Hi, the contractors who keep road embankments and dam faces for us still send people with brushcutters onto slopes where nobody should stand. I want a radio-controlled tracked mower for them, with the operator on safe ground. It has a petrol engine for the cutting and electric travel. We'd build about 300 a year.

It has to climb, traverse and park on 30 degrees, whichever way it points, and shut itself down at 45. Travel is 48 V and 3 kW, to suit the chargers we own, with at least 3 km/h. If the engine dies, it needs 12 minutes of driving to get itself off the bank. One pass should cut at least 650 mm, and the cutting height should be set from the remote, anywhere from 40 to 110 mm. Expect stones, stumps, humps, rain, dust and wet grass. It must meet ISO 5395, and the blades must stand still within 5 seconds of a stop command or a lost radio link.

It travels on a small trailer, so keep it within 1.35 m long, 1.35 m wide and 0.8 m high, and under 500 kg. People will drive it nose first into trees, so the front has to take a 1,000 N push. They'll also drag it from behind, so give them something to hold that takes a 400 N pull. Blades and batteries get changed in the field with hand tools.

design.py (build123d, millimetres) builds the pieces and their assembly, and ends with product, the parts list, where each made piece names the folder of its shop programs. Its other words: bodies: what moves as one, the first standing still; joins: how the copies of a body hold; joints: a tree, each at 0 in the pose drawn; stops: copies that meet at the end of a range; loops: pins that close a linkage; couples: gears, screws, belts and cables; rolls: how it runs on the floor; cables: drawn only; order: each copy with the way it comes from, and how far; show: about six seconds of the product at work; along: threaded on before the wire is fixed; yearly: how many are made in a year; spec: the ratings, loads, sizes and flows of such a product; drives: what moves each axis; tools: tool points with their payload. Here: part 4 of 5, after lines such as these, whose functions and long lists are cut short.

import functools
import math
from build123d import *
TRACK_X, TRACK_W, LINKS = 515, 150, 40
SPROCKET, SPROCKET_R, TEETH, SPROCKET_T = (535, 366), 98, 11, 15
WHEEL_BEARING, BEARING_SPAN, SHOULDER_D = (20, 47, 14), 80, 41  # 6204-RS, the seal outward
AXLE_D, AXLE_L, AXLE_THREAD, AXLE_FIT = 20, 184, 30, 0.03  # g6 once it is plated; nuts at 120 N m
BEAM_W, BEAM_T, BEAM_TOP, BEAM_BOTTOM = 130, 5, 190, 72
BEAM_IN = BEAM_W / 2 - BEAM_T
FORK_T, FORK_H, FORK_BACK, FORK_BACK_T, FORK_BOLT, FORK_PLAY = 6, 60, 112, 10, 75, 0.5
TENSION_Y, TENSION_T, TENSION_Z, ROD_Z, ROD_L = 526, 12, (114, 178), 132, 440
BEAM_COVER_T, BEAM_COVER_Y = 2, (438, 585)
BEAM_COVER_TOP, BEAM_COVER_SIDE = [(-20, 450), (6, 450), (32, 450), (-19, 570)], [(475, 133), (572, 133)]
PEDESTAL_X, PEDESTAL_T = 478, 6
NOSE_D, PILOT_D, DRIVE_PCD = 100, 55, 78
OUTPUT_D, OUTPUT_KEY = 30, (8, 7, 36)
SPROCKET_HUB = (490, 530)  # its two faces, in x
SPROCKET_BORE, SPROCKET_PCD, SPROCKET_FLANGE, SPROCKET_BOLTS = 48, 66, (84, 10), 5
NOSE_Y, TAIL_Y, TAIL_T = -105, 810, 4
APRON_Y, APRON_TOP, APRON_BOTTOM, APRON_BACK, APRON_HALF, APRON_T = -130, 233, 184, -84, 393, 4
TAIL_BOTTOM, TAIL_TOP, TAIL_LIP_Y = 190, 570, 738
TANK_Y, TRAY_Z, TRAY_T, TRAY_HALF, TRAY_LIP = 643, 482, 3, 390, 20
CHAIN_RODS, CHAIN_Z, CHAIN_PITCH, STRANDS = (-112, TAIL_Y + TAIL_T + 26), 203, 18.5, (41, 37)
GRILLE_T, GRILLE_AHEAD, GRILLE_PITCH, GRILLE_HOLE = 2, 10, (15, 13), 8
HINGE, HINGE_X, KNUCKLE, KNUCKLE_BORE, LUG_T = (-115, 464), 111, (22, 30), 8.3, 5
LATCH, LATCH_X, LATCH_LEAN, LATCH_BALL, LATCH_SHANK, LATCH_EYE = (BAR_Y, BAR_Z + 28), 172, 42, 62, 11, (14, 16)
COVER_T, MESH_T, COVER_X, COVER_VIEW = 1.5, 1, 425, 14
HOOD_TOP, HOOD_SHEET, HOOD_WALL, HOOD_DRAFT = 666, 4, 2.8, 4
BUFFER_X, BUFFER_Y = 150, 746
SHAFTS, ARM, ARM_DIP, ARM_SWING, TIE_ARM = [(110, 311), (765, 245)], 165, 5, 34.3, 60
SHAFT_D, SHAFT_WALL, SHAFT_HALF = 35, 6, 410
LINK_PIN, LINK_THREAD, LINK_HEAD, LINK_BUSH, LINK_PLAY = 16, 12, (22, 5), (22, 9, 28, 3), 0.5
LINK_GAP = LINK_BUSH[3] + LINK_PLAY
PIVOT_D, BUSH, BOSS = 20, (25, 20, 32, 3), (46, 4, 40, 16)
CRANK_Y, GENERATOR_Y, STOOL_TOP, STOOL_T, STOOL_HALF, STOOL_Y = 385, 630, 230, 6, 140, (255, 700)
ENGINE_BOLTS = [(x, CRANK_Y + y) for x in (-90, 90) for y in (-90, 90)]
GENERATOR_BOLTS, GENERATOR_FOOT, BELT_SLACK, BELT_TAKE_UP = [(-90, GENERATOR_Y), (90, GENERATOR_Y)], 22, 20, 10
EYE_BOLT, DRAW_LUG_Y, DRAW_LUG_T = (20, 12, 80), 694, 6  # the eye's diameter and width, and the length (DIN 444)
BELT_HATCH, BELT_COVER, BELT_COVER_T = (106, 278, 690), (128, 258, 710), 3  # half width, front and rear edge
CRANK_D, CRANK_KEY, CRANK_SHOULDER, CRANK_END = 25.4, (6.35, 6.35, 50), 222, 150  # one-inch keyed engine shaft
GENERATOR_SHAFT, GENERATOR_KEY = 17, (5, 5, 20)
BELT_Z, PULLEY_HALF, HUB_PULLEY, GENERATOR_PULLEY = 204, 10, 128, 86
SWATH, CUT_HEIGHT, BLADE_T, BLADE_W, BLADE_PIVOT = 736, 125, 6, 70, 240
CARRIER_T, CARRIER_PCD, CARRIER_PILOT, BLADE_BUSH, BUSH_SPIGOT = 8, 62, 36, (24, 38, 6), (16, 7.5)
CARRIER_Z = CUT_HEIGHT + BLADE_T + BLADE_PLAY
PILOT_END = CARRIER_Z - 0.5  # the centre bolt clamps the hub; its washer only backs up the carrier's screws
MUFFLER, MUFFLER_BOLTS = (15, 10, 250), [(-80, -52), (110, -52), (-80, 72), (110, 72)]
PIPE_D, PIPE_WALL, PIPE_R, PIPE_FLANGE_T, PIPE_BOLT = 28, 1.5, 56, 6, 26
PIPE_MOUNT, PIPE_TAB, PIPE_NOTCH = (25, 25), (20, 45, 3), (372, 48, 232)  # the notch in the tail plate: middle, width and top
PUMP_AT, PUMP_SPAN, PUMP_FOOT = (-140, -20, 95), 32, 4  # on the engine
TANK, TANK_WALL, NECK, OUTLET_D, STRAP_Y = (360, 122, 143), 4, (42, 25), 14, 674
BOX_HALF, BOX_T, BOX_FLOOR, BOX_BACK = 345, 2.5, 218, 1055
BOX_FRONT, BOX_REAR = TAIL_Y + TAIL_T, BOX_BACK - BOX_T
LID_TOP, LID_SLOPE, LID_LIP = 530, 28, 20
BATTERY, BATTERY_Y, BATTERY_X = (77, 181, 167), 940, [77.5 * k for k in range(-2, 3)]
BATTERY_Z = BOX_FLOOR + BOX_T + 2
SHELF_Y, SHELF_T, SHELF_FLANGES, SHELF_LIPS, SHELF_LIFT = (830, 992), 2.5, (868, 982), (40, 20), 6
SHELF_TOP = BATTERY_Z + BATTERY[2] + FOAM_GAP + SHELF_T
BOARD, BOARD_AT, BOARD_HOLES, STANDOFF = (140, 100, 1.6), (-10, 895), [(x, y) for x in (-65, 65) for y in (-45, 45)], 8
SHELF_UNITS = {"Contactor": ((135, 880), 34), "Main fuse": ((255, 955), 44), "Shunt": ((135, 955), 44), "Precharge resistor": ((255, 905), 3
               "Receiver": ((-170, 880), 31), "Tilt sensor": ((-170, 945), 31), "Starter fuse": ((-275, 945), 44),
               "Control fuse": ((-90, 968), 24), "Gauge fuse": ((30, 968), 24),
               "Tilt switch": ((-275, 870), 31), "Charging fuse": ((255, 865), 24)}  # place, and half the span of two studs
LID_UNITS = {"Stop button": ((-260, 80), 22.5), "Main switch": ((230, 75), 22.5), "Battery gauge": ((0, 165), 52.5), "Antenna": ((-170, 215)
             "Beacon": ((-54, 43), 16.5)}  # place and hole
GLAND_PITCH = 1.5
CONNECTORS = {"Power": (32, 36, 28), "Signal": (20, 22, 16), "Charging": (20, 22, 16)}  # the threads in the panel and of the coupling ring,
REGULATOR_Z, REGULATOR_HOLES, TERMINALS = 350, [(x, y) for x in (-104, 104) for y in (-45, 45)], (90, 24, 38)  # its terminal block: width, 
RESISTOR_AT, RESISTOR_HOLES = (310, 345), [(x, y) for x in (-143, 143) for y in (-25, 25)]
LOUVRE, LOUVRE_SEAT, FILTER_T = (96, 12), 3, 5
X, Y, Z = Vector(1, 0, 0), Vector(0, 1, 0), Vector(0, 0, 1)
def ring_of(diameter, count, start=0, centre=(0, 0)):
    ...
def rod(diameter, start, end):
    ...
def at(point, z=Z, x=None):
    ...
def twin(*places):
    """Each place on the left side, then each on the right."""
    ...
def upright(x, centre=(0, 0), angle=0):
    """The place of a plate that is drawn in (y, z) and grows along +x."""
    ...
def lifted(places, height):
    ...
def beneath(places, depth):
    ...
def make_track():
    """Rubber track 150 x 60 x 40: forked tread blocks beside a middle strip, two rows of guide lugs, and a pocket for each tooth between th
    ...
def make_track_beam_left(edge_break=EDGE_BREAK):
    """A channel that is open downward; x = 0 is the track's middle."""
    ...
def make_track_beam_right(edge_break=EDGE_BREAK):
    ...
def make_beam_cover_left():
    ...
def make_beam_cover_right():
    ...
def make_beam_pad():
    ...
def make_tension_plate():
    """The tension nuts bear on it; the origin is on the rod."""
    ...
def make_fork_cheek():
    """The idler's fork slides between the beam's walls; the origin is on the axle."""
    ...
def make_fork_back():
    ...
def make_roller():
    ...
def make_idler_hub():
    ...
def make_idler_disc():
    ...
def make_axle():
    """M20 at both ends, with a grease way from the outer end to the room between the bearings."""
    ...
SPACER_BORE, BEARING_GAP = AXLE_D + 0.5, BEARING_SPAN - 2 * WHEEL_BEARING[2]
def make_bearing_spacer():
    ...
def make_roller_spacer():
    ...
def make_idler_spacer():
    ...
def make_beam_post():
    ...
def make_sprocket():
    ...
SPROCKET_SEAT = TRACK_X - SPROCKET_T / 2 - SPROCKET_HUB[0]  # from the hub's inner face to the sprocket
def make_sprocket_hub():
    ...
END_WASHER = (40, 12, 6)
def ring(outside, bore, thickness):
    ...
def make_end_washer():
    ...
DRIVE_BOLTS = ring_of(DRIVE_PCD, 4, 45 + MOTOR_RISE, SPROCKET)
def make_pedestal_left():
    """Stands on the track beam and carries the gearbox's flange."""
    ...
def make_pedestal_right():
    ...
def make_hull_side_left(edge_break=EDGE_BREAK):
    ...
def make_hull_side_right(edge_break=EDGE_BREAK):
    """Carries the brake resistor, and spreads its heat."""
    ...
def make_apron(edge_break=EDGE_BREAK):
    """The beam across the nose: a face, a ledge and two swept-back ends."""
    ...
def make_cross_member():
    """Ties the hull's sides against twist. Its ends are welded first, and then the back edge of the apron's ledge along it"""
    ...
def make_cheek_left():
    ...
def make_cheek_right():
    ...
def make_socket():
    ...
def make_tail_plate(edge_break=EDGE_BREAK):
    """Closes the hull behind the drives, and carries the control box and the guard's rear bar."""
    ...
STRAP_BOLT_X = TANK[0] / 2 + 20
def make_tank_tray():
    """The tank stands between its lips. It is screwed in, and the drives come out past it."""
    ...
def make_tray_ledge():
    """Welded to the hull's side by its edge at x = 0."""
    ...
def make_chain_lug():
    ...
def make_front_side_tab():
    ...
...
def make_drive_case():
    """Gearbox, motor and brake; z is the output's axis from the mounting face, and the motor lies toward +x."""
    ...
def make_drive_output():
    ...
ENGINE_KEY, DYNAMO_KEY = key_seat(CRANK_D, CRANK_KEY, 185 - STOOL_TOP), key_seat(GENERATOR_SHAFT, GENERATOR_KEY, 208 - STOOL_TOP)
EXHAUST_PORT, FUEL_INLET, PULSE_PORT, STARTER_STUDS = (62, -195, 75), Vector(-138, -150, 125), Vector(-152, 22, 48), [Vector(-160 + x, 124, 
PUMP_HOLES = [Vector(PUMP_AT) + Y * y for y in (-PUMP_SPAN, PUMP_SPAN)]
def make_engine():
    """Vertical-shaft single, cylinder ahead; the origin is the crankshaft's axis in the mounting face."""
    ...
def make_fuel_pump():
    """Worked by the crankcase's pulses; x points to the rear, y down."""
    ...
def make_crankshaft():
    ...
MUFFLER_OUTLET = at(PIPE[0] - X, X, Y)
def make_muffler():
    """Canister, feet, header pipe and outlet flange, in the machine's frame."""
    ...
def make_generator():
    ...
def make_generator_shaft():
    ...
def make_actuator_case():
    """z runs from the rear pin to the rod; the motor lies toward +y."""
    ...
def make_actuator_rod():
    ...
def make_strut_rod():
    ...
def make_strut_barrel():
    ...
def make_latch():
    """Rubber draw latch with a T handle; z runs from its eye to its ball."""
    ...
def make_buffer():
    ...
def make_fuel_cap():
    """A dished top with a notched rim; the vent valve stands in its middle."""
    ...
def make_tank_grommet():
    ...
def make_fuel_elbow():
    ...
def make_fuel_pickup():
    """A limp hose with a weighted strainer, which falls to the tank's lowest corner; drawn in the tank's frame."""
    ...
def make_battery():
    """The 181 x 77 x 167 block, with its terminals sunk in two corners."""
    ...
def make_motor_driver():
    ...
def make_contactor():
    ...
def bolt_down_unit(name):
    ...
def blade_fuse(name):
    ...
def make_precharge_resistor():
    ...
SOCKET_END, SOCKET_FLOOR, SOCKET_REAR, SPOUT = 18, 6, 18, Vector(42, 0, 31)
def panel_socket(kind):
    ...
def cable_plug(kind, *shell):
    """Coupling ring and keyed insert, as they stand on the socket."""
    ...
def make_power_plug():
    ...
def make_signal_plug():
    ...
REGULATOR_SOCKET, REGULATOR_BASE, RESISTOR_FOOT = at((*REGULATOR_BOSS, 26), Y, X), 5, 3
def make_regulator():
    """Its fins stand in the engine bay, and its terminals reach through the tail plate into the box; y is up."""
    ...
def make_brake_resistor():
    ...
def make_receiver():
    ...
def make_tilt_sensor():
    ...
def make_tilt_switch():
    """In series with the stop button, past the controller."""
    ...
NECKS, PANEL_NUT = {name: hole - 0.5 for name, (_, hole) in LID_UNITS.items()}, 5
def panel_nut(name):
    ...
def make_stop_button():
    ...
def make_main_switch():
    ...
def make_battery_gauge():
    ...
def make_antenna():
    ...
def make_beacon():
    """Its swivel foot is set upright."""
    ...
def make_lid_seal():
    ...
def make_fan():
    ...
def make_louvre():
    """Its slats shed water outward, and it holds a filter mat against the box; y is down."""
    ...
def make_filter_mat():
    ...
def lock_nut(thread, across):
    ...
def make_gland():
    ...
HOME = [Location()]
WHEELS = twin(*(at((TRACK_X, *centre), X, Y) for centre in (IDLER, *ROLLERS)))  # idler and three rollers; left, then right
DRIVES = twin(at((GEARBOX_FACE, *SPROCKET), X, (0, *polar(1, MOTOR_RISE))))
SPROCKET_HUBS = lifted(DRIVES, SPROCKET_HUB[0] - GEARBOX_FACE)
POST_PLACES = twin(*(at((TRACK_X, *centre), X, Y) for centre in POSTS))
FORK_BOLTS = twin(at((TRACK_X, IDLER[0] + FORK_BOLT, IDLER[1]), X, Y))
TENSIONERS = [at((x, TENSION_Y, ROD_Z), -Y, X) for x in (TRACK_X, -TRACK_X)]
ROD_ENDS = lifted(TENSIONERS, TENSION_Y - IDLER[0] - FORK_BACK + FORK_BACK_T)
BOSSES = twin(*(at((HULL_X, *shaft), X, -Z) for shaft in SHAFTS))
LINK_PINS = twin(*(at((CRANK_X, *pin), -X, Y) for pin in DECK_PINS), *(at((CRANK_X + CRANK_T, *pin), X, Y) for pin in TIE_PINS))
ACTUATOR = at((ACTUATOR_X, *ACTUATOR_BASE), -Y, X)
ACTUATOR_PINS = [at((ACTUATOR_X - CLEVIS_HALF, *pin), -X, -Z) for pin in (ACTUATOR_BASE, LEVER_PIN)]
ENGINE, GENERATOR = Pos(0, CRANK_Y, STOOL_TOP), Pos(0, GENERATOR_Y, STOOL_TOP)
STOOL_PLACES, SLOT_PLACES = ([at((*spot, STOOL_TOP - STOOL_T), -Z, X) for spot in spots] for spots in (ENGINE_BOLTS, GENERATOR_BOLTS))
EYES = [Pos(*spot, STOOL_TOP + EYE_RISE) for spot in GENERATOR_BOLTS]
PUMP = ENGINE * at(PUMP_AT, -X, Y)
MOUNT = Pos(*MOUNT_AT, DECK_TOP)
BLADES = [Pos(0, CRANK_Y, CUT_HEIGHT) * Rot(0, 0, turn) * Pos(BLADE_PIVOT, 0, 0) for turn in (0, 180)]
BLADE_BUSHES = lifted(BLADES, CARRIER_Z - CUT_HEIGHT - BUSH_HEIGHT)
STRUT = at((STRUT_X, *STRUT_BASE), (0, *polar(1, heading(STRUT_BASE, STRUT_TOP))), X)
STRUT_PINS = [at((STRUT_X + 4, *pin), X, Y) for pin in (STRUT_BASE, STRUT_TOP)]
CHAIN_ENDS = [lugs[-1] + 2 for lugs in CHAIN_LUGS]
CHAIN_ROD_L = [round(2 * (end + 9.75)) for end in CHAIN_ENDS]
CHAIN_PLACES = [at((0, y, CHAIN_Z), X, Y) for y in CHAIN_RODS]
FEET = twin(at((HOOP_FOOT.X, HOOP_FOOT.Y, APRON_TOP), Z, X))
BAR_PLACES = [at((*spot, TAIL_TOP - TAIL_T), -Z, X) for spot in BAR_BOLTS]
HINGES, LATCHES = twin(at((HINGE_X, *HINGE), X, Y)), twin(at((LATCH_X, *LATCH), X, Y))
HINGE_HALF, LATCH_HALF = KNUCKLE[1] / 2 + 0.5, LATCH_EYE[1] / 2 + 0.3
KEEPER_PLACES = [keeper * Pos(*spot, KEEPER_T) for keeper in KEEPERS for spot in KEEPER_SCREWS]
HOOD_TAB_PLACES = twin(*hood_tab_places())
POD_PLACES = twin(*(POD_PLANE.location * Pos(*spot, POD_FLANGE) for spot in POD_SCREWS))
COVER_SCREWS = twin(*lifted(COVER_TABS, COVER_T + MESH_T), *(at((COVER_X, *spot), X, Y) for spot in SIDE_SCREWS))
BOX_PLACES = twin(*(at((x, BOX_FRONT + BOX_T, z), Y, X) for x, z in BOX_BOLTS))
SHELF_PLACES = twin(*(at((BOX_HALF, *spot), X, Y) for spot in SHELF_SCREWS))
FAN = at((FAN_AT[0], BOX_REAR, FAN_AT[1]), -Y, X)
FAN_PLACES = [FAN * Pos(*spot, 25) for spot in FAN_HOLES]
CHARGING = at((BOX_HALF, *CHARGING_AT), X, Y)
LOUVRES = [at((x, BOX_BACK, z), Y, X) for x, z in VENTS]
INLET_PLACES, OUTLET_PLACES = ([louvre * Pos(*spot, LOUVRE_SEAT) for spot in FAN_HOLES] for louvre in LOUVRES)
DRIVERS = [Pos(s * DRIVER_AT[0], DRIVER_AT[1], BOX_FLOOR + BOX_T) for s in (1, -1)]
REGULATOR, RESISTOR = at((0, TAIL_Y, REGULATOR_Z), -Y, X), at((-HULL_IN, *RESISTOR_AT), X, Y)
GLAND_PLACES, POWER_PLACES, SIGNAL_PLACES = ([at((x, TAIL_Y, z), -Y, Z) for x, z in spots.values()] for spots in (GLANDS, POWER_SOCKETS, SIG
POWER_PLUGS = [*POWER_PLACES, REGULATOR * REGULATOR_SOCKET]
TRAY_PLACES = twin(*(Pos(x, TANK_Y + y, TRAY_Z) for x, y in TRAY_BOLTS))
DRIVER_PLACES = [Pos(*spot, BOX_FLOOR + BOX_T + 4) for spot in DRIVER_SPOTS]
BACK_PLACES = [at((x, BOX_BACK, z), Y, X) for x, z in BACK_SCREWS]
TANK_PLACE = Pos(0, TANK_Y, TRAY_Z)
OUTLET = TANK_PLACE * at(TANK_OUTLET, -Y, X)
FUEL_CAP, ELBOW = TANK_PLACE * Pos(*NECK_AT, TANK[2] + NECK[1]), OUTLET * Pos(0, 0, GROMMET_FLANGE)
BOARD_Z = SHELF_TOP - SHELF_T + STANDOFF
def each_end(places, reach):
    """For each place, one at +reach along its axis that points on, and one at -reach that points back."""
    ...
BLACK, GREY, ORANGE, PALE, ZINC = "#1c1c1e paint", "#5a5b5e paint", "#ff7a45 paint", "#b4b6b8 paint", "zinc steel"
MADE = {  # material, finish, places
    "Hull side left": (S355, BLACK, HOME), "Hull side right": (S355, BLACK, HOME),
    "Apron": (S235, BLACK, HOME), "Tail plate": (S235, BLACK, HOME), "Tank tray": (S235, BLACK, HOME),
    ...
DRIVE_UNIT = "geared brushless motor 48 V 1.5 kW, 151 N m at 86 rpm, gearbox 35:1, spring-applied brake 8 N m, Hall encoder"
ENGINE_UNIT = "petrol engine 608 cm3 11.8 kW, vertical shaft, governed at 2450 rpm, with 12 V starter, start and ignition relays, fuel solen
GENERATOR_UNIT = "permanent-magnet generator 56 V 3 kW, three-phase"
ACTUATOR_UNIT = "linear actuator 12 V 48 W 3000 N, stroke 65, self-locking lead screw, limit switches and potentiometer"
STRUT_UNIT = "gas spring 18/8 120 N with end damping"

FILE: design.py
REGULATOR_UNIT = "rectifier-regulator 56 V 60 A, potted, with finned heat sink, battery current limit, brake chopper and stop input"
WHEEL_UNIT = "ball bearing 6204-RS, 20 x 47 x 14, rubber lip seal outward"

BOUGHT = {  # what it is sold as, finish, grams, places
    "Track": ("rubber track 150 x 60 x 40 with steel cores and cords", "#38383a rubber", 19000, [upright(TRACK_X), upright(-TRACK_X)]),
    "Drive case": (DRIVE_UNIT, "#2a2a2c paint", 17500, DRIVES), "Drive output": (DRIVE_UNIT, "steel", 1000, DRIVES),
    "Drive key": ("parallel key DIN 6885 A 8 x 7 x 36", "steel", 15, [place * DRIVE_KEY for place in DRIVES]),
    "Engine": (ENGINE_UNIT, "#2e2e30 paint", 41200, [ENGINE]), "Crankshaft": (ENGINE_UNIT, "steel", 750, [ENGINE]),
    "Crankshaft key": ("parallel key 1/4 x 1/4 x 2 in", "steel", 15, [ENGINE * ENGINE_KEY]),
    "Cutter bolt": ("hexagon bolt 7/16-20 UNF x 2 in, grade 8, with thread lock", ZINC, 50, [at((0, CRANK_Y, PILOT_END - END_WASHER[2]), -Z, X)]),
    "Muffler": ("muffler with spark arrester and header pipe for a 608 cm3 engine", "#6a6a6c paint", 3400, HOME),
    "Pipe mount": ("silicone rubber mount 25 x 25, M6 stud and socket, 200 C", "#8a3a2a rubber", 25, [MOUNT]),
    "Fuel pump": ("pulse diaphragm fuel pump 0.15 bar 20 l/h", "black plastic", 70, [PUMP]),
    "Generator": (GENERATOR_UNIT, "aluminium", 8800, [GENERATOR]), "Generator shaft": (GENERATOR_UNIT, "steel", 220, [GENERATOR]),
    "Generator key": ("parallel key DIN 6885 A 5 x 5 x 20", "steel", 4, [GENERATOR * DYNAMO_KEY]),
    "Generator bolt": ("cup square bolt DIN 603 M10 x 55", ZINC, 45, SLOT_PLACES), "Eye bolt": ("eye bolt DIN 444 LB M10 x 80", ZINC, 55, EYES),
    "Pulley washer": ("wide washer DIN 440 R 6.6 x 22 x 2", ZINC, 5, [at((0, GENERATOR_Y, BELT_Z - 10), -Z, X)]),
    "Belt": ("cogged V-belt XPA 807", "black rubber", 95, [Pos(0, 0, BELT_Z)]),
    "Actuator case": (ACTUATOR_UNIT, "aluminium", 2200, [ACTUATOR]), "Actuator rod": (ACTUATOR_UNIT, "stainless steel", 400, [ACTUATOR]),
    "Lift bush": ("flanged sintered bronze bush 20 x 25 x 20", "bronze", 40, each_end([upright(0, shaft) for shaft in SHAFTS], SHAFT_HALF)),
    "Link bush": ("flanged sintered bronze bush 16 x 22 x 12", "bronze", 18, beneath(LINK_PINS, -LINK_GAP)),
    "Pivot circlip": ("circlip DIN 472 30 x 1.2", "blackened steel", 2, lifted(BOSSES, CLIP_GROOVE[0])),
    "Bearing inner ring": (WHEEL_UNIT, "steel", 40, each_end(WHEELS, BEARING_GAP / 2)), "Bearing outer ring": (WHEEL_UNIT, "steel", 66, each_end(WHEELS, BEARING_GAP / 2)),
    "Grease nipple": ("flush grease nipple DIN 3405 M8", "brass", 3, lifted(WHEELS, AXLE_L / 2) + lifted(BOSSES, HEAD_TOP)),
    "Chain strand": ("long-link chain 3 x 32, four links, zinc-plated", ZINC, 19, [Pos((k - count // 2) * CHAIN_PITCH, y, CHAIN_Z) for y, count in zip(CHAIN_RODS, STRANDS) for k in range(count)]),
    "Strut rod": (STRUT_UNIT, "chrome", 90, [STRUT]), "Strut barrel": (STRUT_UNIT, "black paint", 180, [STRUT]),
    "Latch": ("rubber T-handle draw latch", "black rubber", 35, [LATCH_PLACE, Pos(-2 * LATCH_X, 0, 0) * LATCH_PLACE]),
    "Intake tape": ("double-sided acrylic foam tape 9 x 2", "#e4e5e7 foam", 18, [Pos(0, 0, TAPE_Z)]),
    "Buffer": ("rubber buffer 14 x 24 with M4 stud", "black rubber", 6, [Pos(x, BUFFER_Y, TAIL_TOP) for x in (BUFFER_X, -BUFFER_X)]),
    "Fuel cap": ("fuel cap M36 x 2 with roll-over vent valve and NBR seal", "black plastic", 60, [FUEL_CAP]),
    "Tank grommet": ("NBR tank grommet 14 x 8", "black rubber", 2, [OUTLET]), "Fuel elbow": ("push-in tank elbow with two barbs", "brass", 18, [ELBOW]),

    "Fuel pickup": ("NBR pick-up hose 6 x 1.5 with weighted strainer", "black rubber", 30, [TANK_PLACE]),
    "Starter battery": ("sealed lead starter battery 12 V 20 Ah", "#26262a plastic", 6200, [Pos(BATTERY_X[0], BATTERY_Y, BATTERY_Z)]),
    "Traction battery": ("sealed lead traction battery 12 V 20 Ah, four in series", "#26262a plastic", 6200, [Pos(x, BATTERY_Y, BATTERY_Z) for x in BATTERY_X[1:]]),
    "Motor driver": ("brushless motor driver 48 V 80 A with brake output and enable input", "aluminium", 900, DRIVERS),
    "Regulator": (REGULATOR_UNIT, "aluminium", 1700, [REGULATOR]), "Brake resistor": ("aluminium-housed brake resistor 0.68 ohm 1 kW, IP65", "aluminium", 1800, [RESISTOR]),
    **{name: (sold_as, finish, grams, [Pos(*SHELF_UNITS[name][0], SHELF_TOP)]) for name, sold_as, finish, grams in (
        ("Starter fuse", "slow bolt-down fuse 125 A 32 V in its holder", "black plastic", 90), ("Control fuse", "blade fuse 15 A 32 V in its holder", "black plastic", 20),
        ("Gauge fuse", "blade fuse 2 A 58 V in its holder", "black plastic", 20),
        ("Contactor", "DC contactor 48 V 150 A, coil 12 V 4 W", "black plastic", 400), ("Main fuse", "bolt-down fuse 125 A 58 V in its holder", "black plastic", 90),
        ("Shunt", "current shunt 150 A 50 mV in its holder", "black plastic", 110), ("Precharge resistor", "aluminium-housed resistor 68 ohm 50 W", "aluminium", 35),
        ("Receiver", "2.4 GHz radio receiver 5 V, serial output", "black plastic", 30),
        ("Tilt sensor", "two-axis tilt switch 5 V, opens at 45 degrees", "black plastic", 60),
        ("Tilt switch", "two-axis tilt switch 12 V 2 A, normally closed, opens at 45 degrees", "black plastic", 60),
        ("Charging fuse", "blade fuse 10 A 58 V in its holder", "black plastic", 20))},
    **{name: (sold_as, finish, grams, [LID_PLANE.location * Pos(*LID_UNITS[name][0], 0)]) for name, sold_as, finish, grams in (
        ("Stop button", "emergency stop button 22 mm, normally closed, 10 A", "red plastic", 70), ("Main switch", "two-pole battery isolator switch 48 V 150 A", "red plastic", 150),
        ("Battery gauge", "battery gauge 48 V, 52 mm", "black plastic", 60), ("Antenna", "2.4 GHz panel antenna", "black plastic", 25),
        ("Beacon", "amber LED beacon 12 V 3 W on a swivel foot", "#ffb070 plastic", 140))},
    **{f"{name} nut": (f"panel nut M{NECKS[name]:g} x 1", "black plastic", round(NECKS[name] / 10), beneath([LID_PLANE.location * Pos(*spot, 0)], COVER_T)) for name, (spot, _) in LID_UNITS.items()},
    "Lid seal": ("self-adhesive EPDM foam strip 8 x 6", "black foam", 6, [Pos(0, BOX_FRONT, LID_TOP - 13)]),
    "Fan": ("fan 80 x 25, 12 V 2 W", "black plastic", 85, [FAN]),
    "Louvre": ("louvred filter guard for an 80 mm fan, IP54", "#303134 plastic", 35, LOUVRES), "Filter mat": ("filter mat G3 80 x 80 x 5", "#d8d8d8 foam", 1, LOUVRES),
    "Gland": ("cable gland M20 x 1.5", "black plastic", 14, GLAND_PLACES),
    "Gland nut": ("lock nut M20 x 1.5", "black plastic", 3, beneath(GLAND_PLACES + SIGNAL_PLACES, TAIL_T)),
    "Power socket": ("keyed panel socket M32, 3 poles 80 A, IP67", "black plastic", 90, POWER_PLACES),
    "Socket nut": ("lock nut M32 x 1.5", "black plastic", 6, beneath(POWER_PLACES, TAIL_T)),
    "Power plug": ("keyed angled plug M36, 3 poles 80 A, IP67", "black plastic", 130, POWER_PLUGS),
    "Signal socket": ("keyed panel socket M20, 7 poles 10 A, IP67", "black plastic", 20, SIGNAL_PLACES),
    "Signal plug": ("keyed plug M22, 7 poles 10 A, IP67", "black plastic", 25, SIGNAL_PLACES),
    "Charging socket": ("keyed panel socket M20, 7 poles 10 A, IP67", "black plastic", 20, [CHARGING]),
    "Charging nut": ("lock nut M20 x 1.5", "black plastic", 3, beneath([CHARGING], BOX_T)),
    "Charging plug": ("blanking plug M22, IP67", "black plastic", 10, [CHARGING]),
}

STANDARD = {  # catalogue name, places
    "Axle washer": ("ISO7089 M20", each_end(WHEELS + FORK_BOLTS, BEAM_W / 2)), "Axle nut": ("ISO10511 M20", each_end(WHEELS + FORK_BOLTS, BEAM_W / 2 + 3)),
    "Fork bolt": ("ISO4017 M20x40", beneath(each_end(FORK_BOLTS, BEAM_IN - FORK_PLAY - FORK_T), 0)),
    "Post bolt": ("ISO4017 M10x20", each_end(POST_PLACES, BEAM_W / 2)),
    "Tension rod": (f"ROD M12x{ROD_L}", ROD_ENDS), "Jam nut": ("ISO4032 M12", beneath(ROD_ENDS, FORK_BACK_T)),
    "Tension nut": ("ISO4032 M12", TENSIONERS + lifted(TENSIONERS, NUTS[12][0])),
    "Beam cover screw": ("ISO4017 M5x8", twin(*(Pos(TRACK_X + x, y, BEAM_TOP + BEAM_COVER_T) for x, y in BEAM_COVER_TOP), *(at((TRACK_X + BEAM_W / 2 + BEAM_COVER_T, *spot), X, Y) for spot in BEAM_COVER_SIDE))),
    "Drive screw": ("ISO4762 M10x25", twin(*(at((PEDESTAL_X, *spot), X, Y) for spot in DRIVE_BOLTS))),
    "Sprocket screw": ("ISO4762 M10x25", [hub * Pos(*spot, SPROCKET_SEAT + SPROCKET_T) for hub in SPROCKET_HUBS for spot in ring_of(SPROCKET_PCD, SPROCKET_BOLTS)]),
    "Hub screw": ("ISO4762 M10x25", lifted(SPROCKET_HUBS, SPROCKET_HUB[1] - SPROCKET_HUB[0] + END_WASHER[2])),
    "Engine washer": ("ISO7089 M10", STOOL_PLACES), "Engine screw": ("ISO4762 M10x25", lifted(STOOL_PLACES, 2)),
    "Generator washer": ("ISO7089 M10", lifted(EYES, EYE_BOLT[1] / 2)), "Generator nut": ("ISO10511 M10", lifted(EYES, EYE_BOLT[1] / 2 + WASHERS[10][2])),
    "Draw nut": ("ISO10511 M10", [at((x, DRAW_LUG_Y, STOOL_TOP + EYE_RISE), Y, X) for x, _ in GENERATOR_BOLTS]),
    "Belt cover screw": ("ISO4017 M6x10", [at((*spot, DECK_UNDER - BELT_COVER_T), -Z, X) for spot in COVER_SPOTS]),
    "Pump screw": ("ISO4762 M6x12", [PUMP * Pos(x, 0, PUMP_FOOT) for x in (-PUMP_SPAN, PUMP_SPAN)]),
    "Pipe screw": ("ISO4017 M8x16", [MUFFLER_OUTLET * Pos(x, 0, PIPE_FLANGE_T) for x in (-PIPE_BOLT, PIPE_BOLT)]),
    "Mount screw": ("ISO4017 M6x10", lifted([MOUNT], PIPE_MOUNT[1] + PIPE_TAB[2])),
    "Pulley screw": ("ISO4017 M6x16", [at((0, GENERATOR_Y, BELT_Z - 12), -Z, X)]),
    "Carrier screw": ("ISO4017 M10x25", [at((*spot, CARRIER_Z), -Z, X) for spot in ring_of(CARRIER_PCD, 4, 45, (0, CRANK_Y))]),
    "Blade screw": ("ISO10642 M12x40", beneath(BLADE_BUSHES, 0.06)), "Blade washer": ("ISO7089 M12", lifted(BLADES, HUB_FOOT - CUT_HEIGHT)),
    "Blade nut": ("ISO10511 M12", lifted(BLADES, HUB_FOOT - CUT_HEIGHT + WASHERS[12][2])),
    "Muffler nut": ("ISO4032 M8", [at((*spot, DECK_UNDER), -Z, X) for spot in MUFFLER_BOLTS]),
    "Muffler screw": ("ISO4762 M8x20", [Pos(*spot, SHIELD_FOOT + COVER_T * (k < 2)) for k, spot in enumerate(MUFFLER_BOLTS)]),
    "Exhaust screw": ("ISO4762 M8x20", [ENGINE * at(Vector(EXHAUST_PORT) + (26, y, 0), X, Y) for y in (-17, 17)]),
    "Actuator clip": ("DIN6799 8", beneath(ACTUATOR_PINS, PINS["Actuator pin"][1] + 0.1)),
    "Strut clip": ("DIN6799 6", beneath(STRUT_PINS, PINS["Strut pin"][1] + 0.1)),
    **{f"{end} chain rod": (f"ROD M6x{length}", lifted([place], length / 2)) for end, place, length in zip(("Front", "Rear"), CHAIN_PLACES, CHAIN_ROD_L)},
    "Chain nut": ("ISO4032 M6", [nut for place, end in zip(CHAIN_PLACES, CHAIN_ENDS) for nut in each_end([place], end)]),
    "Tray washer": ("ISO7089 M6", TRAY_PLACES), "Tray screw": ("ISO4017 M6x12", lifted(TRAY_PLACES, 1.6)),
    "Regulator screw": ("ISO4762 M5x10", [REGULATOR * Pos(*spot, REGULATOR_BASE) for spot in REGULATOR_HOLES]),
    "Resistor screw": ("ISO4762 M5x8", [RESISTOR * Pos(*spot, RESISTOR_FOOT) for spot in RESISTOR_HOLES]),
    "Strap nut": ("CLINCH M6", twin(at((STRAP_BOLT_X, STRAP_Y, TRAY_Z - TRAY_T), -Z, X))), "Strap screw": ("ISO4017 M6x10", twin(Pos(STRAP_BOLT_X, STRAP_Y, TRAY_Z + COVER_T))),
    "Foot screw": ("ISO4762 M10x20", beneath(FEET, APRON_T)), "Bar washer": ("ISO7089 M6", BAR_PLACES), "Bar screw": ("ISO4762 M6x12", lifted(BAR_PLACES, 1.6)),
    "Grille washer": ("ISO7089 M6", lifted(GRILLE_TABS, GRILLE_T)), "Grille screw": ("ISO4017 M6x10", lifted(GRILLE_TABS, GRILLE_T + 1.6)),
    "Cover washer": ("ISO7089 M6", COVER_SCREWS), "Cover screw": ("ISO4017 M6x10", lifted(COVER_SCREWS, 1.6)),
    "Mesh screw": ("ISO4017 M6x12", twin(*MESH_PLACES)), "Mesh nut": ("ISO10511 M6", beneath(twin(*MESH_PLACES), COVER_T + MESH_T)),
    "Pod screw": ("ISO7380 M4x12", POD_PLACES), "Pod nut": ("ISO10511 M4", beneath(POD_PLACES, POD_FLANGE + COVER_T)),
    "Shell washer": ("ISO7089 M4", beneath(HOOD_TAB_PLACES, HOOD_WALL)), "Shell screw": ("ISO7380 M4x8", beneath(HOOD_TAB_PLACES, HOOD_WALL + 0.8)),
    "Keeper screw": ("ISO7380 M4x10", KEEPER_PLACES),
    "Hinge screw": ("ISO4762 M8x55", beneath(HINGES, HINGE_HALF + LUG_T)), "Hinge nut": ("ISO10511 M8", lifted(HINGES, HINGE_HALF + LUG_T)),
    "Latch screw": ("ISO4762 M5x30", lifted(LATCHES, LATCH_HALF + 3)), "Latch nut": ("ISO10511 M5", beneath(LATCHES, LATCH_HALF + 3)),
    "Box screw": ("ISO4762 M8x20", BOX_PLACES), "Box nut": ("ISO10511 M8", beneath(BOX_PLACES, BOX_T + TAIL_T)),
    "Driver screw": ("ISO7380 M5x16", beneath(DRIVER_PLACES, 4 + BOX_T)), "Driver nut": ("ISO10511 M5", DRIVER_PLACES),
    "Fan screw": ("ISO7380 M4x40", INLET_PLACES), "Fan nut": ("ISO10511 M4", FAN_PLACES),
    "Louvre screw": ("ISO7380 M4x12", OUTLET_PLACES), "Louvre nut": ("ISO10511 M4", beneath(OUTLET_PLACES, LOUVRE_SEAT + BOX_T)),
    "Back screw": ("ISO7380 M5x10", BACK_PLACES), "Back nut": ("CLINCH M5", beneath(BACK_PLACES, 2 * BOX_T)),
    "Shelf nut": ("CLINCH M5", beneath(SHELF_PLACES, BOX_T + SHELF_T)), "Lid nut": ("CLINCH M5", beneath(twin(*LID_PLACES), COVER_T + BOX_T)),
    "Shelf washer": ("ISO7089 M5", SHELF_PLACES), "Shelf screw": ("ISO4017 M5x10", lifted(SHELF_PLACES, 1)),
    "Unit stud": ("STUD M4x12", [Pos(*spot, SHELF_TOP - SHELF_T) for spot in UNIT_SPOTS]), "Unit nut": ("ISO10511 M4", [Pos(*spot, SHELF_TOP + 3) for spot in UNIT_SPOTS]),
    "Standoff": ("STANDOFF M3x8", [Pos(*spot, SHELF_TOP - SHELF_T) for spot in BOARD_SPOTS]),
    "Board screw": ("ISO7380 M3x6", [Pos(*spot, BOARD_Z + BOARD[2]) for spot in BOARD_SPOTS]),
    "Lid screw": ("ISO7380 M5x10", twin(*LID_PLACES)),
}

PLACES = {name: entry[-1] for name, entry in (MADE | BOUGHT | STANDARD).items()}


def standard(name):
    kind, size = STANDARD[name][0].split()
    sizes = [int(number) for number in size.lstrip("M").split("x")]
    return {"ISO4017": hex_bolt, "ISO4762": cap_screw, "ISO7380": button_screw, "ISO10511": nut, "ISO7089": washer, "DIN6799": e_clip,
            "ISO4032": lambda d: nut(d, lock=False), "ISO10642": lambda d, length: countersunk_screw(length),
            "ROD": lambda d, length: fused(rod(d, (0, 0, -length), (0, 0, 0))), "STANDOFF": lambda d, length: ring(4.2, d, length),
            "STUD": lambda d, length: fused(rod(d, (0, 0, 0), (0, 0, length))), "CLINCH": clinch_nut}[kind](*sizes)


def placed(name, piece):
    return [place * piece for place in PLACES[name]]


if __name__ == "__main__":
    assembly = Compound(children=[
        *placed("Hull side left", make_hull_side_left()),  # Hull side left
        *placed("Hull side right", make_hull_side_right()),  # Hull side right
        *placed("Apron", make_apron()),  # Apron
        *placed("Tail plate", make_tail_plate()),  # Tail plate
        *placed("Tank tray", make_tank_tray()),  # Tank tray
        *placed("Tray ledge", make_tray_ledge()),  # Tray ledge
        *placed("Lift stop", make_lift_stop()),  # Lift stop
        *placed("Cheek left", make_cheek_left()),  # Cheek left
        *placed("Cheek right", make_cheek_right()),  # Cheek right
        *placed("Socket", make_socket()),  # Socket
        *placed("Chain lug", make_chain_lug()),  # Chain lug
        *placed("Front side tab", make_front_side_tab()),  # Front side tab
        *placed("Rear side tab", make_rear_side_tab()),  # Rear side tab
        *placed("Strut foot", make_strut_foot()),  # Strut foot
        *placed("Pivot boss", make_pivot_boss()),  # Pivot boss
        *placed("Actuator tongue", make_actuator_tongue()),  # Actuator tongue
        *placed("Actuator gusset", make_actuator_gusset()),  # Actuator gusset
        *placed("Beam pad", make_beam_pad()),  # Beam pad
        *placed("Track beam left", make_track_beam_left()),  # Track beam left
        *placed("Track beam right", make_track_beam_right()),  # Track beam right
        *placed("Tension plate", make_tension_plate()),  # Tension plate
        *placed("Pedestal left", make_pedestal_left()),  # Pedestal left
        *placed("Pedestal right", make_pedestal_right()),  # Pedestal right
        *placed("Beam cover left", make_beam_cover_left()),  # Beam cover left
        *placed("Beam cover right", make_beam_cover_right()),  # Beam cover right
        *placed("Beam post", make_beam_post()),  # Beam post
        *placed("Fork cheek", make_fork_cheek()),  # Fork cheek
        *placed("Fork back", make_fork_back()),  # Fork back
        *placed("Idler hub", make_idler_hub()),  # Idler hub
        *placed("Idler disc", make_idler_disc()),  # Idler disc
        *placed("Roller", make_roller()),  # Roller
        *placed("Axle", make_axle()),  # Axle
        *placed("Bearing spacer", make_bearing_spacer()),  # Bearing spacer
        *placed("Idler spacer", make_idler_spacer()),  # Idler spacer
        *placed("Roller spacer", make_roller_spacer()),  # Roller spacer
        *placed("Sprocket hub", make_sprocket_hub()),  # Sprocket hub
        *placed("Sprocket", make_sprocket()),  # Sprocket
        *placed("End washer", make_end_washer()),  # End washer
        *placed("Deck top", make_deck_top()),  # Deck top
        *placed("Deck side", make_deck_side()),  # Deck side
        *placed("Engine stool", make_engine_stool()),  # Engine stool
        *placed("Baffle", make_baffle()),  # Baffle
        *placed("Belt cover", make_belt_cover()),  # Belt cover
        *placed("Draw lug", make_draw_lug()),  # Draw lug
        *placed("Heat shield", make_heat_shield()),  # Heat shield
        *placed("Tail pipe", make_tail_pipe()),  # Tail pipe
        *placed("Pipe flange", make_pipe_flange()),  # Pipe flange
        *placed("Pipe tab", make_pipe_tab()),  # Pipe tab
        *placed("Blade hub", make_blade_hub()),  # Blade hub
        *placed("Generator pulley", make_generator_pulley()),  # Generator pulley
        *placed("Blade carrier", make_blade_carrier()),  # Blade carrier
        *placed("Blade", make_blade()),  # Blade
        *placed("Blade bush", make_blade_bush()),  # Blade bush
        *placed("Cross shaft", make_cross_shaft()),  # Cross shaft
        *placed("Crank", make_crank()),  # Crank
        *placed("Lift lever", make_lift_lever()),  # Lift lever
        *placed("Tie rod", make_tie_rod()),  # Tie rod
        *placed("Link pin", make_link_pin()),  # Link pin
        *placed("Actuator pin", make_actuator_pin()),  # Actuator pin
        *placed("Strut pin", make_strut_pin()),  # Strut pin
        *placed("Pivot pin", make_pivot_pin()),  # Pivot pin
        *placed("Fuel tank", make_fuel_tank()),  # Fuel tank
        *placed("Tank strap", make_tank_strap()),  # Tank strap
        *placed("Hoop", make_hoop()),  # Hoop
        *placed("Rail left", make_rail_left()),  # Rail left
        *placed("Rail right", make_rail_right()),  # Rail right
        *placed("Hoop stub", make_hoop_stub()),  # Hoop stub
        *placed("Foot plate", make_foot_plate()),  # Foot plate
        *placed("Rear bar", make_rear_bar()),  # Rear bar
        *placed("Bar cap", make_bar_cap()),  # Bar cap
        *placed("Bar foot", make_bar_foot()),  # Bar foot
        *placed("Handle", make_handle()),  # Handle
        *placed("Tab", make_tab()),  # Tab
        *placed("Hinge lug", make_hinge_lug()),  # Hinge lug
        *placed("Latch lug", make_latch_lug()),  # Latch lug
        *placed("Grille", make_grille()),  # Grille
        *placed("Shoulder top left", make_shoulder_top_left()),  # Shoulder top left
        *placed("Shoulder top right", make_shoulder_top_right()),  # Shoulder top right
        *placed("Shoulder side left", make_shoulder_side_left()),  # Shoulder side left
        *placed("Shoulder side right", make_shoulder_side_right()),  # Shoulder side right
        *placed("Shoulder mesh left", make_shoulder_mesh_left()),  # Shoulder mesh left
        *placed("Shoulder mesh right", make_shoulder_mesh_right()),  # Shoulder mesh right
        *placed("Side mesh", make_side_mesh()),  # Side mesh
        *placed("Pod left", make_pod_left()),  # Pod left
        *placed("Pod right", make_pod_right()),  # Pod right
        *placed("Surround", make_surround()),  # Surround
        *placed("Hood frame", make_hood_frame()),  # Hood frame
        *placed("Recess wall", make_recess_wall()),  # Recess wall
        *placed("Hood mesh", make_hood_mesh()),  # Hood mesh
        *placed("Hood tab", make_hood_tab()),  # Hood tab
        *placed("Hinge leaf", make_hinge_leaf()),  # Hinge leaf
        *placed("Hinge knuckle", make_hinge_knuckle()),  # Hinge knuckle
        *placed("Strut lug", make_strut_lug()),  # Strut lug
        *placed("Hood shell", make_hood_shell()),  # Hood shell
        *placed("Intake panel", make_intake_panel()),  # Intake panel
        *placed("Keeper", make_keeper()),  # Keeper
        *placed("Keeper backing", make_keeper_backing()),  # Keeper backing
        *placed("Box floor", make_box_floor()),  # Box floor
        *placed("Box back", make_box_back()),  # Box back
        *placed("Battery stop", make_battery_stop()),  # Battery stop
        *placed("Box side left", make_box_side_left()),  # Box side left
        *placed("Box side right", make_box_side_right()),  # Box side right
        *placed("Battery tray", make_battery_tray()),  # Battery tray
        *placed("Shelf", make_shelf()),  # Shelf
        *placed("Box lid", make_box_lid()),  # Box lid
        *placed("Foam pad", make_foam_pad()),  # Foam pad
        *placed("Controller board", make_controller_board()),  # Controller board
        *placed("Cross member", make_cross_member()),  # Cross member
        *placed("Track", make_track()),  # Track
        *placed("Drive case", make_drive_case()),  # Drive case
        *placed("Drive output", make_drive_output()),  # Drive output
        *placed("Drive key", parallel_key(OUTPUT_KEY)),  # Drive key
        *placed("Engine", make_engine()),  # Engine
        *placed("Crankshaft", make_crankshaft()),  # Crankshaft
        *placed("Crankshaft key", parallel_key(CRANK_KEY)),  # Crankshaft key
        *placed("Cutter bolt", hex_bolt(11.11, 50.8)),  # Cutter bolt
        *placed("Muffler", make_muffler()),  # Muffler
        *placed("Pipe mount", make_pipe_mount()),  # Pipe mount
        *placed("Fuel pump", make_fuel_pump()),  # Fuel pump
        *placed("Generator", make_generator()),  # Generator
        *placed("Generator shaft", make_generator_shaft()),  # Generator shaft
        *placed("Generator key", parallel_key(GENERATOR_KEY)),  # Generator key
        *placed("Generator bolt", make_generator_bolt()),  # Generator bolt
        *placed("Eye bolt", make_eye_bolt()),  # Eye bolt
        *placed("Pulley washer", ring(22, 6.6, 2)),  # Pulley washer
        *placed("Belt", make_belt()),  # Belt
        *placed("Actuator case", make_actuator_case()),  # Actuator case
        *placed("Actuator rod", make_actuator_rod()),  # Actuator rod
        *placed("Lift bush", flanged_bush(PIVOT_D, *BUSH)),  # Lift bush
        *placed("Link bush", flanged_bush(LINK_PIN, *LINK_BUSH)),  # Link bush
        *placed("Pivot circlip", make_circlip()),  # Pivot circlip
        *placed("Bearing inner ring", ring(28.6, WHEEL_BEARING[0], WHEEL_BEARING[2])),  # Bearing inner ring
        *placed("Bearing outer ring", ring(WHEEL_BEARING[1], 29, WHEEL_BEARING[2])),  # Bearing outer ring
        *placed("Grease nipple", make_nipple()),  # Grease nipple
        *placed("Chain strand", make_chain_strand()),  # Chain strand
        *placed("Strut rod", make_strut_rod()),  # Strut rod
        *placed("Strut barrel", make_strut_barrel()),  # Strut barrel
        *placed("Latch", make_latch()),  # Latch
        *placed("Intake tape", make_intake_tape()),  # Intake tape
        *placed("Buffer", make_buffer()),  # Buffer
        *placed("Fuel cap", make_fuel_cap()),  # Fuel cap
        *placed("Tank grommet", make_tank_grommet()),  # Tank grommet
        *placed("Fuel elbow", make_fuel_elbow()),  # Fuel elbow
        *placed("Fuel pickup", make_fuel_pickup()),  # Fuel pickup
        *placed("Starter battery", make_battery()),  # Starter battery
        *placed("Traction battery", make_battery()),  # Traction battery
        *placed("Motor driver", make_motor_driver()),  # Motor driver
        *placed("Regulator", make_regulator()),  # Regulator
        *placed("Brake resistor", make_brake_resistor()),  # Brake resistor
        *placed("Starter fuse", bolt_down_unit("Starter fuse")),  # Starter fuse
        *placed("Control fuse", blade_fuse("Control fuse")),  # Control fuse
        *placed("Gauge fuse", blade_fuse("Gauge fuse")),  # Gauge fuse
        *placed("Contactor", make_contactor()),  # Contactor
        *placed("Main fuse", bolt_down_unit("Main fuse")),  # Main fuse
        *placed("Shunt", bolt_down_unit("Shunt")),  # Shunt
        *placed("Precharge resistor", make_precharge_resistor()),  # Precharge resistor
        *placed("Receiver", make_receiver()),  # Receiver
        *placed("Tilt sensor", make_tilt_sensor()),  # Tilt sensor
        *placed("Tilt switch", make_tilt_switch()),  # Tilt switch
        *placed("Charging fuse", blade_fuse("Charging fuse")),  # Charging fuse
        *placed("Stop button", make_stop_button()),  # Stop button
        *placed("Main switch", make_main_switch()),  # Main switch
        *placed("Battery gauge", make_battery_gauge()),  # Battery gauge
        *placed("Antenna", make_antenna()),  # Antenna
        *placed("Beacon", make_beacon()),  # Beacon
        *placed("Stop button nut", panel_nut("Stop button")),  # Stop button nut
        *placed("Main switch nut", panel_nut("Main switch")),  # Main switch nut
        *placed("Battery gauge nut", panel_nut("Battery gauge")),  # Battery gauge nut
        *placed("Antenna nut", panel_nut("Antenna")),  # Antenna nut
        *placed("Beacon nut", panel_nut("Beacon")),  # Beacon nut
        *placed("Lid seal", make_lid_seal()),  # Lid seal
        *placed("Fan", make_fan()),  # Fan
        *placed("Louvre", make_louvre()),  # Louvre
        *placed("Filter mat", make_filter_mat()),  # Filter mat
        *placed("Gland", make_gland()),  # Gland
        *placed("Gland nut", lock_nut(CONNECTORS["Signal"][0], 26)),  # Gland nut
        *placed("Power socket", panel_socket("Power")),  # Power socket
        *placed("Socket nut", lock_nut(CONNECTORS["Power"][0], 41)),  # Socket nut
        *placed("Power plug", make_power_plug()),  # Power plug
        *placed("Signal socket", panel_socket("Signal")),  # Signal socket
        *placed("Signal plug", make_signal_plug()),  # Signal plug
        *placed("Charging socket", panel_socket("Charging")),  # Charging socket
        *placed("Charging nut", lock_nut(CONNECTORS["Charging"][0], 26)),  # Charging nut
        *placed("Charging plug", cable_plug("Charging")),  # Charging plug
        *placed("Axle washer", standard("Axle washer")),  # Axle washer
        *placed("Axle nut", standard("Axle nut")),  # Axle nut
        *placed("Fork bolt", standard("Fork bolt")),  # Fork bolt
        *placed("Post bolt", standard("Post bolt")),  # Post bolt
        *placed("Tension rod", standard("Tension rod")),  # Tension rod
        *placed("Jam nut", standard("Jam nut")),  # Jam nut
        *placed("Tension nut", standard("Tension nut")),  # Tension nut
        *placed("Beam cover screw", standard("Beam cover screw")),  # Beam cover screw

        *placed("Drive screw", standard("Drive screw")),  # Drive screw
        *placed("Sprocket screw", standard("Sprocket screw")),  # Sprocket screw
        *placed("Hub screw", standard("Hub screw")),  # Hub screw
        *placed("Engine washer", standard("Engine washer")),  # Engine washer
        *placed("Engine screw", standard("Engine screw")),  # Engine screw
        *placed("Generator washer", standard("Generator washer")),  # Generator washer
        *placed("Generator nut", standard("Generator nut")),  # Generator nut
        *placed("Draw nut", standard("Draw nut")),  # Draw nut
        *placed("Belt cover screw", standard("Belt cover screw")),  # Belt cover screw
        *placed("Pump screw", standard("Pump screw")),  # Pump screw
        *placed("Pipe screw", standard("Pipe screw")),  # Pipe screw
        *placed("Mount screw", standard("Mount screw")),  # Mount screw
        *placed("Pulley screw", standard("Pulley screw")),  # Pulley screw
        *placed("Carrier screw", standard("Carrier screw")),  # Carrier screw
        *placed("Blade screw", standard("Blade screw")),  # Blade screw
        *placed("Blade washer", standard("Blade washer")),  # Blade washer
        *placed("Blade nut", standard("Blade nut")),  # Blade nut
        *placed("Muffler nut", standard("Muffler nut")),  # Muffler nut
        *placed("Muffler screw", standard("Muffler screw")),  # Muffler screw
        *placed("Exhaust screw", standard("Exhaust screw")),  # Exhaust screw
        *placed("Actuator clip", standard("Actuator clip")),  # Actuator clip
        *placed("Strut clip", standard("Strut clip")),  # Strut clip
        *placed("Front chain rod", standard("Front chain rod")),  # Front chain rod
        *placed("Rear chain rod", standard("Rear chain rod")),  # Rear chain rod
        *placed("Chain nut", standard("Chain nut")),  # Chain nut
        *placed("Tray washer", standard("Tray washer")),  # Tray washer
        *placed("Tray screw", standard("Tray screw")),  # Tray screw
        *placed("Regulator screw", standard("Regulator screw")),  # Regulator screw
        *placed("Resistor screw", standard("Resistor screw")),  # Resistor screw
        *placed("Strap nut", standard("Strap nut")),  # Strap nut
        *placed("Strap screw", standard("Strap screw")),  # Strap screw
        *placed("Foot screw", standard("Foot screw")),  # Foot screw
        *placed("Bar washer", standard("Bar washer")),  # Bar washer
        *placed("Bar screw", standard("Bar screw")),  # Bar screw
        *placed("Grille washer", standard("Grille washer")),  # Grille washer
        *placed("Grille screw", standard("Grille screw")),  # Grille screw
        *placed("Cover washer", standard("Cover washer")),  # Cover washer
        *placed("Cover screw", standard("Cover screw")),  # Cover screw
        *placed("Mesh screw", standard("Mesh screw")),  # Mesh screw
        *placed("Mesh nut", standard("Mesh nut")),  # Mesh nut
        *placed("Pod screw", standard("Pod screw")),  # Pod screw
        *placed("Pod nut", standard("Pod nut")),  # Pod nut
        *placed("Shell washer", standard("Shell washer")),  # Shell washer
        *placed("Shell screw", standard("Shell screw")),  # Shell screw
        *placed("Keeper screw", standard("Keeper screw")),  # Keeper screw
        *placed("Hinge screw", standard("Hinge screw")),  # Hinge screw
        *placed("Hinge nut", standard("Hinge nut")),  # Hinge nut
        *placed("Latch screw", standard("Latch screw")),  # Latch screw
        *placed("Latch nut", standard("Latch nut")),  # Latch nut
        *placed("Box screw", standard("Box screw")),  # Box screw
        *placed("Box nut", standard("Box nut")),  # Box nut
        *placed("Driver screw", standard("Driver screw")),  # Driver screw
        *placed("Driver nut", standard("Driver nut")),  # Driver nut
        *placed("Fan screw", standard("Fan screw")),  # Fan screw
        *placed("Fan nut", standard("Fan nut")),  # Fan nut
        *placed("Louvre screw", standard("Louvre screw")),  # Louvre screw
        *placed("Louvre nut", standard("Louvre nut")),  # Louvre nut
        *placed("Back screw", standard("Back screw")),  # Back screw
        *placed("Back nut", standard("Back nut")),  # Back nut
        *placed("Shelf nut", standard("Shelf nut")),  # Shelf nut
        *placed("Lid nut", standard("Lid nut")),  # Lid nut
        *placed("Shelf washer", standard("Shelf washer")),  # Shelf washer
        *placed("Shelf screw", standard("Shelf screw")),  # Shelf screw
        *placed("Unit stud", standard("Unit stud")),  # Unit stud
        *placed("Unit nut", standard("Unit nut")),  # Unit nut
        *placed("Standoff", standard("Standoff")),  # Standoff
        *placed("Board screw", standard("Board screw")),  # Board screw
        *placed("Lid screw", standard("Lid screw")),  # Lid screw
    ])


# ---------------------------------------------------------------- bodies, joins and joints

def copies(name, *numbers):
    return [f"{name}-{k}" for k in numbers or range(1, len(PLACES[name]) + 1)]


def every(*names):
    return [copy for name in names for copy in copies(name)]


def on_side(side, *names):
    """The copies on the left (0) or right (1) side."""
    return [copy for name in names for copy, place in zip(copies(name), PLACES[name]) if (place.position.X < 0) == side]


def join(how, pieces, others):
    """Joins each piece to its own other one, or all of them to the only one."""
    return [[piece, others[k * len(others) // len(pieces)], how] for k, piece in enumerate(pieces)]


def hinge(name, on, moves, point, axis=X, **more):
    return {"name": name, "type": "hinge", "on": on, "moves": moves, "at": list(point), "axis": list(axis), **more}


def pin(a, b, x, centre):
    return {"between": [a, b], "at": [x, *centre], "axis": list(X)}


def tapped(d, pitch, start, end, male=False):
    return {"male": male, "d": d, "pitch": pitch, "from": list(start), "to": list(end)}


SIDES = ("left", "right")
WHEEL_NAMES = [f"{side} {wheel}" for side in SIDES for wheel in ("idler", "front roller", "middle roller", "rear roller")]
WHEEL_HUBS = [copies("Idler hub", 1), *([c] for c in copies("Roller", 1, 2, 3)), copies("Idler hub", 2), *([c] for c in copies("Roller", 4, 5, 6))]
WHEEL_RIMS = [hub.replace("hub", "disc") for hub, in WHEEL_HUBS]
HULL_SIDES, TRACK_BEAMS, BOX_SIDES = (every(f"{name} left", f"{name} right") for name in ("Hull side", "Track beam", "Box side"))
OUTPUT_END, CRANK_TIP, GENERATOR_TIP = SPROCKET_HUB[1] - 1 - GEARBOX_FACE, CRANK_END - STOOL_TOP, BELT_Z - 9 - STOOL_TOP
DECK_BUSHES, TIE_BUSHES, CHAIN_ROD_NAMES = copies("Link bush", 1, 2, 5, 6), copies("Link bush", 3, 4, 7, 8), every("Front chain rod", "Rear chain rod")
CURTAINS = [copies("Chain strand")[:STRANDS[0]], copies("Chain strand")[STRANDS[0]:]]

THREADS = {
    "Drive case": [tapped(10, 1.5, (*spot, 0), (*spot, -22)) for spot in ring_of(DRIVE_PCD, 4, 45)],
    "Drive output": [tapped(10, 1.5, (0, 0, OUTPUT_END), (0, 0, OUTPUT_END - 26))],
    "Engine": [*(tapped(10, 1.5, (x, y - CRANK_Y, 0), (x, y - CRANK_Y, 24)) for x, y in ENGINE_BOLTS),
               *(tapped(8, 1.25, Vector(EXHAUST_PORT) + (20, y, 0), Vector(EXHAUST_PORT) + (0, y, 0)) for y in (-17, 17)),
               *(tapped(6, 1, spot, spot + X * 12) for spot in PUMP_HOLES)],
    "Muffler": [tapped(8, 1.25, *((MUFFLER_OUTLET * Pos(x, 0, z)).position for z in (0, -12))) for x in (-PIPE_BOLT, PIPE_BOLT)],
    "Pipe mount": [tapped(6, 1, (0, 0, 0), (0, 0, -6), True), tapped(6, 1, Z * PIPE_MOUNT[1], Z * (PIPE_MOUNT[1] - 9))],
    "Crankshaft": [tapped(11.11, 1.27, (0, 0, CRANK_TIP), (0, 0, CRANK_TIP + 35))],
    "Cutter bolt": [tapped(11.11, 1.27, (0, 0, 0), (0, 0, -50.8), True)],
    "Generator bolt": [tapped(10, 1.5, (0, 0, -29), (0, 0, -55), True)],
    "Eye bolt": [tapped(10, 1.5, Y * EYE_BOLT[0], Y * EYE_BOLT[2], True)],
    "Generator shaft": [tapped(6, 1, (0, 0, GENERATOR_TIP), (0, 0, GENERATOR_TIP + 18))],
    "Grease nipple": [tapped(8, 1.25, (0, 0, 0), (0, 0, -6), True)],
    "Buffer": [tapped(4, 0.7, (0, 0, 0), (0, 0, -6), True)],
    "Fuel cap": [tapped(36, 2, (0, 0, 0), (0, 0, -10), True)],
    **{name: [tapped(neck, 1, (0, 0, 0), (0, 0, -12), True)] for name, neck in NECKS.items()},
    **{f"{name} nut": [tapped(neck, 1, (0, 0, 0), (0, 0, PANEL_NUT))] for name, neck in NECKS.items()},
    "Gland": [tapped(20, GLAND_PITCH, (0, 0, 0), (0, 0, -10), True)],
    "Gland nut": [tapped(20, GLAND_PITCH, (0, 0, 0), (0, 0, 5))],
    "Charging nut": [tapped(CONNECTORS["Charging"][0], GLAND_PITCH, (0, 0, 0), (0, 0, 5))],
    "Socket nut": [tapped(CONNECTORS["Power"][0], GLAND_PITCH, (0, 0, 0), (0, 0, 5))],
    **{f"{kind} socket": [tapped(neck, GLAND_PITCH, (0, 0, 0), (0, 0, -14), True), tapped(barrel, GLAND_PITCH, Z * 4, Z * SOCKET_END, True)] for kind, (neck, barrel, _) in CONNECTORS.items()},
    **{f"{kind} plug": [tapped(barrel, GLAND_PITCH, Z * (SOCKET_FLOOR + 1), Z * SOCKET_END)] for kind, (_, barrel, _) in CONNECTORS.items()},
    "Regulator": [tapped(CONNECTORS["Power"][1], GLAND_PITCH, *((REGULATOR_SOCKET * Pos(0, 0, z)).position for z in (4, SOCKET_END)), True)],
}
SOFT = {"Track": "rubber", "Latch": "rubber", "Belt": "rubber", "Buffer": "rubber", "Tank grommet": "rubber", "Fuel pickup": "rubber", "Pipe mount": "silicone",
        "Intake tape": "foam", "Lid seal": "foam", "Filter mat": "foam"}
DARK = ("Post bolt", "Beam cover screw", "Tension rod", "Jam nut", "Sprocket screw", "Hub screw")
LOCKED = ("Post bolt", "Beam cover screw", "Drive screw", "Sprocket screw", "Hub screw", "Engine screw", "Pulley screw", "Carrier screw", "Belt cover screw",
          "Pump screw", "Mount screw", "Tray screw", "Regulator screw", "Resistor screw",
          "Strap screw", "Foot screw", "Bar screw", "Grille screw", "Cover screw", "Shelf screw", "Back screw", "Lid screw")
LOCKS = {**dict.fromkeys(LOCKED, " with thread lock"), **dict.fromkeys(("Muffler screw", "Exhaust screw", "Pipe screw"), " with high-temperature thread lock"),
         **dict.fromkeys(("Shell screw", "Keeper screw"), " with nylon patch")}

BODIES = {
    "chassis": HULL_SIDES,
    **{f"{side} sprocket": on_side(k, "Drive output", "Drive key", "Sprocket hub", "Sprocket", "Sprocket screw", "Hub screw") + copies("End washer", k + 1) for k, side in enumerate(SIDES)},
    **{name: sorted({*WHEEL_HUBS[k], WHEEL_RIMS[k]}) + copies("Bearing outer ring", 2 * k + 1, 2 * k + 2) for k, name in enumerate(WHEEL_NAMES)},
    "front shaft": [*copies("Cross shaft", 1), *copies("Crank", 1, 2), *copies("Lift bush", 1, 2), *every("Lift lever"), *copies("Link pin", 1, 3, 5, 7)],
    "rear shaft": [*copies("Cross shaft", 2), *copies("Crank", 3, 4), *copies("Lift bush", 3, 4), *copies("Link pin", 2, 4, 6, 8)],
    **{f"{side} tie rod": copies("Tie rod", k + 1) + copies("Link bush", 4 * k + 3, 4 * k + 4) for k, side in enumerate(SIDES)},
    "deck": every("Deck top", "Deck side", "Engine stool", "Baffle", "Heat shield", "Engine", "Muffler", "Generator", "Belt", "Engine washer", "Engine screw", "Muffler screw", "Muffler nut", "Exhaust screw",
                  "Belt cover", "Belt cover screw", "Draw lug", "Draw nut", "Eye bolt", "Generator bolt", "Generator washer", "Generator nut", "Fuel pump", "Pump screw",
                  "Tail pipe", "Pipe flange", "Pipe tab", "Pipe screw", "Pipe mount", "Mount screw") + DECK_BUSHES,
    "actuator case": every("Actuator case") + copies("Actuator pin", 1) + copies("Actuator clip", 1),
    "actuator rod": every("Actuator rod") + copies("Actuator pin", 2) + copies("Actuator clip", 2),
    "rotor": every("Crankshaft", "Crankshaft key", "Blade hub", "Blade carrier", "Carrier screw", "Cutter bolt", "Blade bush", "Blade screw", "Blade washer", "Blade nut") + copies("End washer", 3),
    "first blade": copies("Blade", 1), "second blade": copies("Blade", 2),
    "generator rotor": every("Generator shaft", "Generator key", "Generator pulley", "Pulley washer", "Pulley screw"),
    "hood": every("Surround", "Hood frame", "Recess wall", "Hood mesh", "Hood tab", "Hinge leaf", "Hinge knuckle", "Strut lug", "Hood shell", "Intake tape", "Intake panel",
                  "Keeper", "Keeper backing", "Shell washer", "Shell screw", "Keeper screw"),
    "strut rod": every("Strut rod") + copies("Strut pin", 1) + copies("Strut clip", 1),
    "strut barrel": every("Strut barrel") + copies("Strut pin", 2) + copies("Strut clip", 2),
    **{f"{side} latch": copies("Latch", k + 1) for k, side in enumerate(SIDES)},
}

JOINS = [
    *(weld for name in ("Apron", "Tail plate", "Cross member") for weld in join("weld", HULL_SIDES, every(name))),
    *(weld for names in (("Cheek left", "Cheek right"), ("Pedestal left", "Pedestal right"), ("Socket",), ("Rear side tab",), ("Pivot boss",), ("Beam pad",), ("Tray ledge",), ("Lift stop",))
      for weld in join("weld", every(*names), HULL_SIDES)),
    *join("weld", every("Cheek left", "Cheek right", "Strut foot", "Cross member"), every("Apron")), *join("weld", every("Chain lug"), every("Apron", "Tail plate")),
    *join("weld", every("Front side tab"), every("Cheek left", "Cheek right")), *join("weld", every("Actuator tongue") + HULL_SIDES[:1], every("Actuator gusset")),
    *(weld for names in (("Beam pad",), ("Tension plate",), ("Pedestal left", "Pedestal right")) for weld in join("weld", every(*names), TRACK_BEAMS)),
    *join("weld", every("Fork cheek"), every("Fork back")), *join("weld", every("Idler disc"), every("Idler hub")), *join("press", every("Bearing outer ring"), [hub for hub, in WHEEL_HUBS]),
    *join("weld", every("Deck side", "Engine stool", "Baffle"), every("Deck top")), *join("weld", every("Draw lug"), every("Engine stool")), *join("weld", every("Pipe flange", "Pipe tab"), every("Tail pipe")),
    *join("press", DECK_BUSHES, every("Deck side")), *join("press", TIE_BUSHES, every("Tie rod")), *join("snap", every("Pivot circlip"), every("Pivot boss")),
    *join("weld", every("Crank"), every("Cross shaft")), *join("weld", every("Lift lever"), copies("Cross shaft", 1)), *join("press", every("Lift bush"), every("Cross shaft")),
    *join("weld", every("Rail left", "Rail right", "Hoop stub", "Hinge lug") + copies("Tab", 1, 2, 3), every("Hoop")), *join("weld", every("Foot plate"), every("Hoop stub")),
    *join("weld", every("Rail left", "Rail right", "Bar cap", "Bar foot", "Handle", "Latch lug"), every("Rear bar")),
    *join("weld", copies("Tab")[len(GRILLE_TABS):], every("Rail left", "Rail right")),
    *join("weld", every("Shoulder side left", "Shoulder side right"), every("Shoulder top left", "Shoulder top right")),
    *join("glue", every("Side mesh"), every("Shoulder side left", "Shoulder side right")),
    *join("weld", every("Hood frame", "Recess wall", "Hood tab", "Hinge leaf"), every("Surround")), *join("weld", every("Strut lug"), every("Hood frame")), *join("weld", every("Hood mesh"), every("Recess wall")),
    *join("weld", every("Hinge knuckle"), every("Hinge leaf")), *join("glue", every("Intake panel", "Hood shell"), every("Intake tape")),
    *join("weld", BOX_SIDES + every("Battery tray"), every("Box floor")), *join("weld", every("Battery stop"), every("Box back")), *join("glue", every("Lid seal"), every("Tail plate")), *join("glue", every("Foam pad"), every("Shelf", "Tank strap")),
    *join("press", every("Standoff", "Unit stud", "Shelf nut"), every("Shelf")), *join("press", every("Strap nut"), every("Tank tray")),
    *join("press", every("Lid nut"), BOX_SIDES), *join("press", copies("Back nut", 1, 2, 4, 5), BOX_SIDES), *join("press", copies("Back nut", 3, 6), every("Box floor")),
    *join("press", every("Fuel tank", "Fuel elbow"), every("Tank grommet")), *join("press", every("Fuel pickup"), every("Fuel elbow")),
    *(link for strands, bar in zip(CURTAINS, CHAIN_ROD_NAMES) for link in join("linked", strands, [bar])),
    *join("glue", every("Chain nut"), CHAIN_ROD_NAMES),  # thread lock
]

LATCH_OPEN = -101.5  # it lies back on the handle
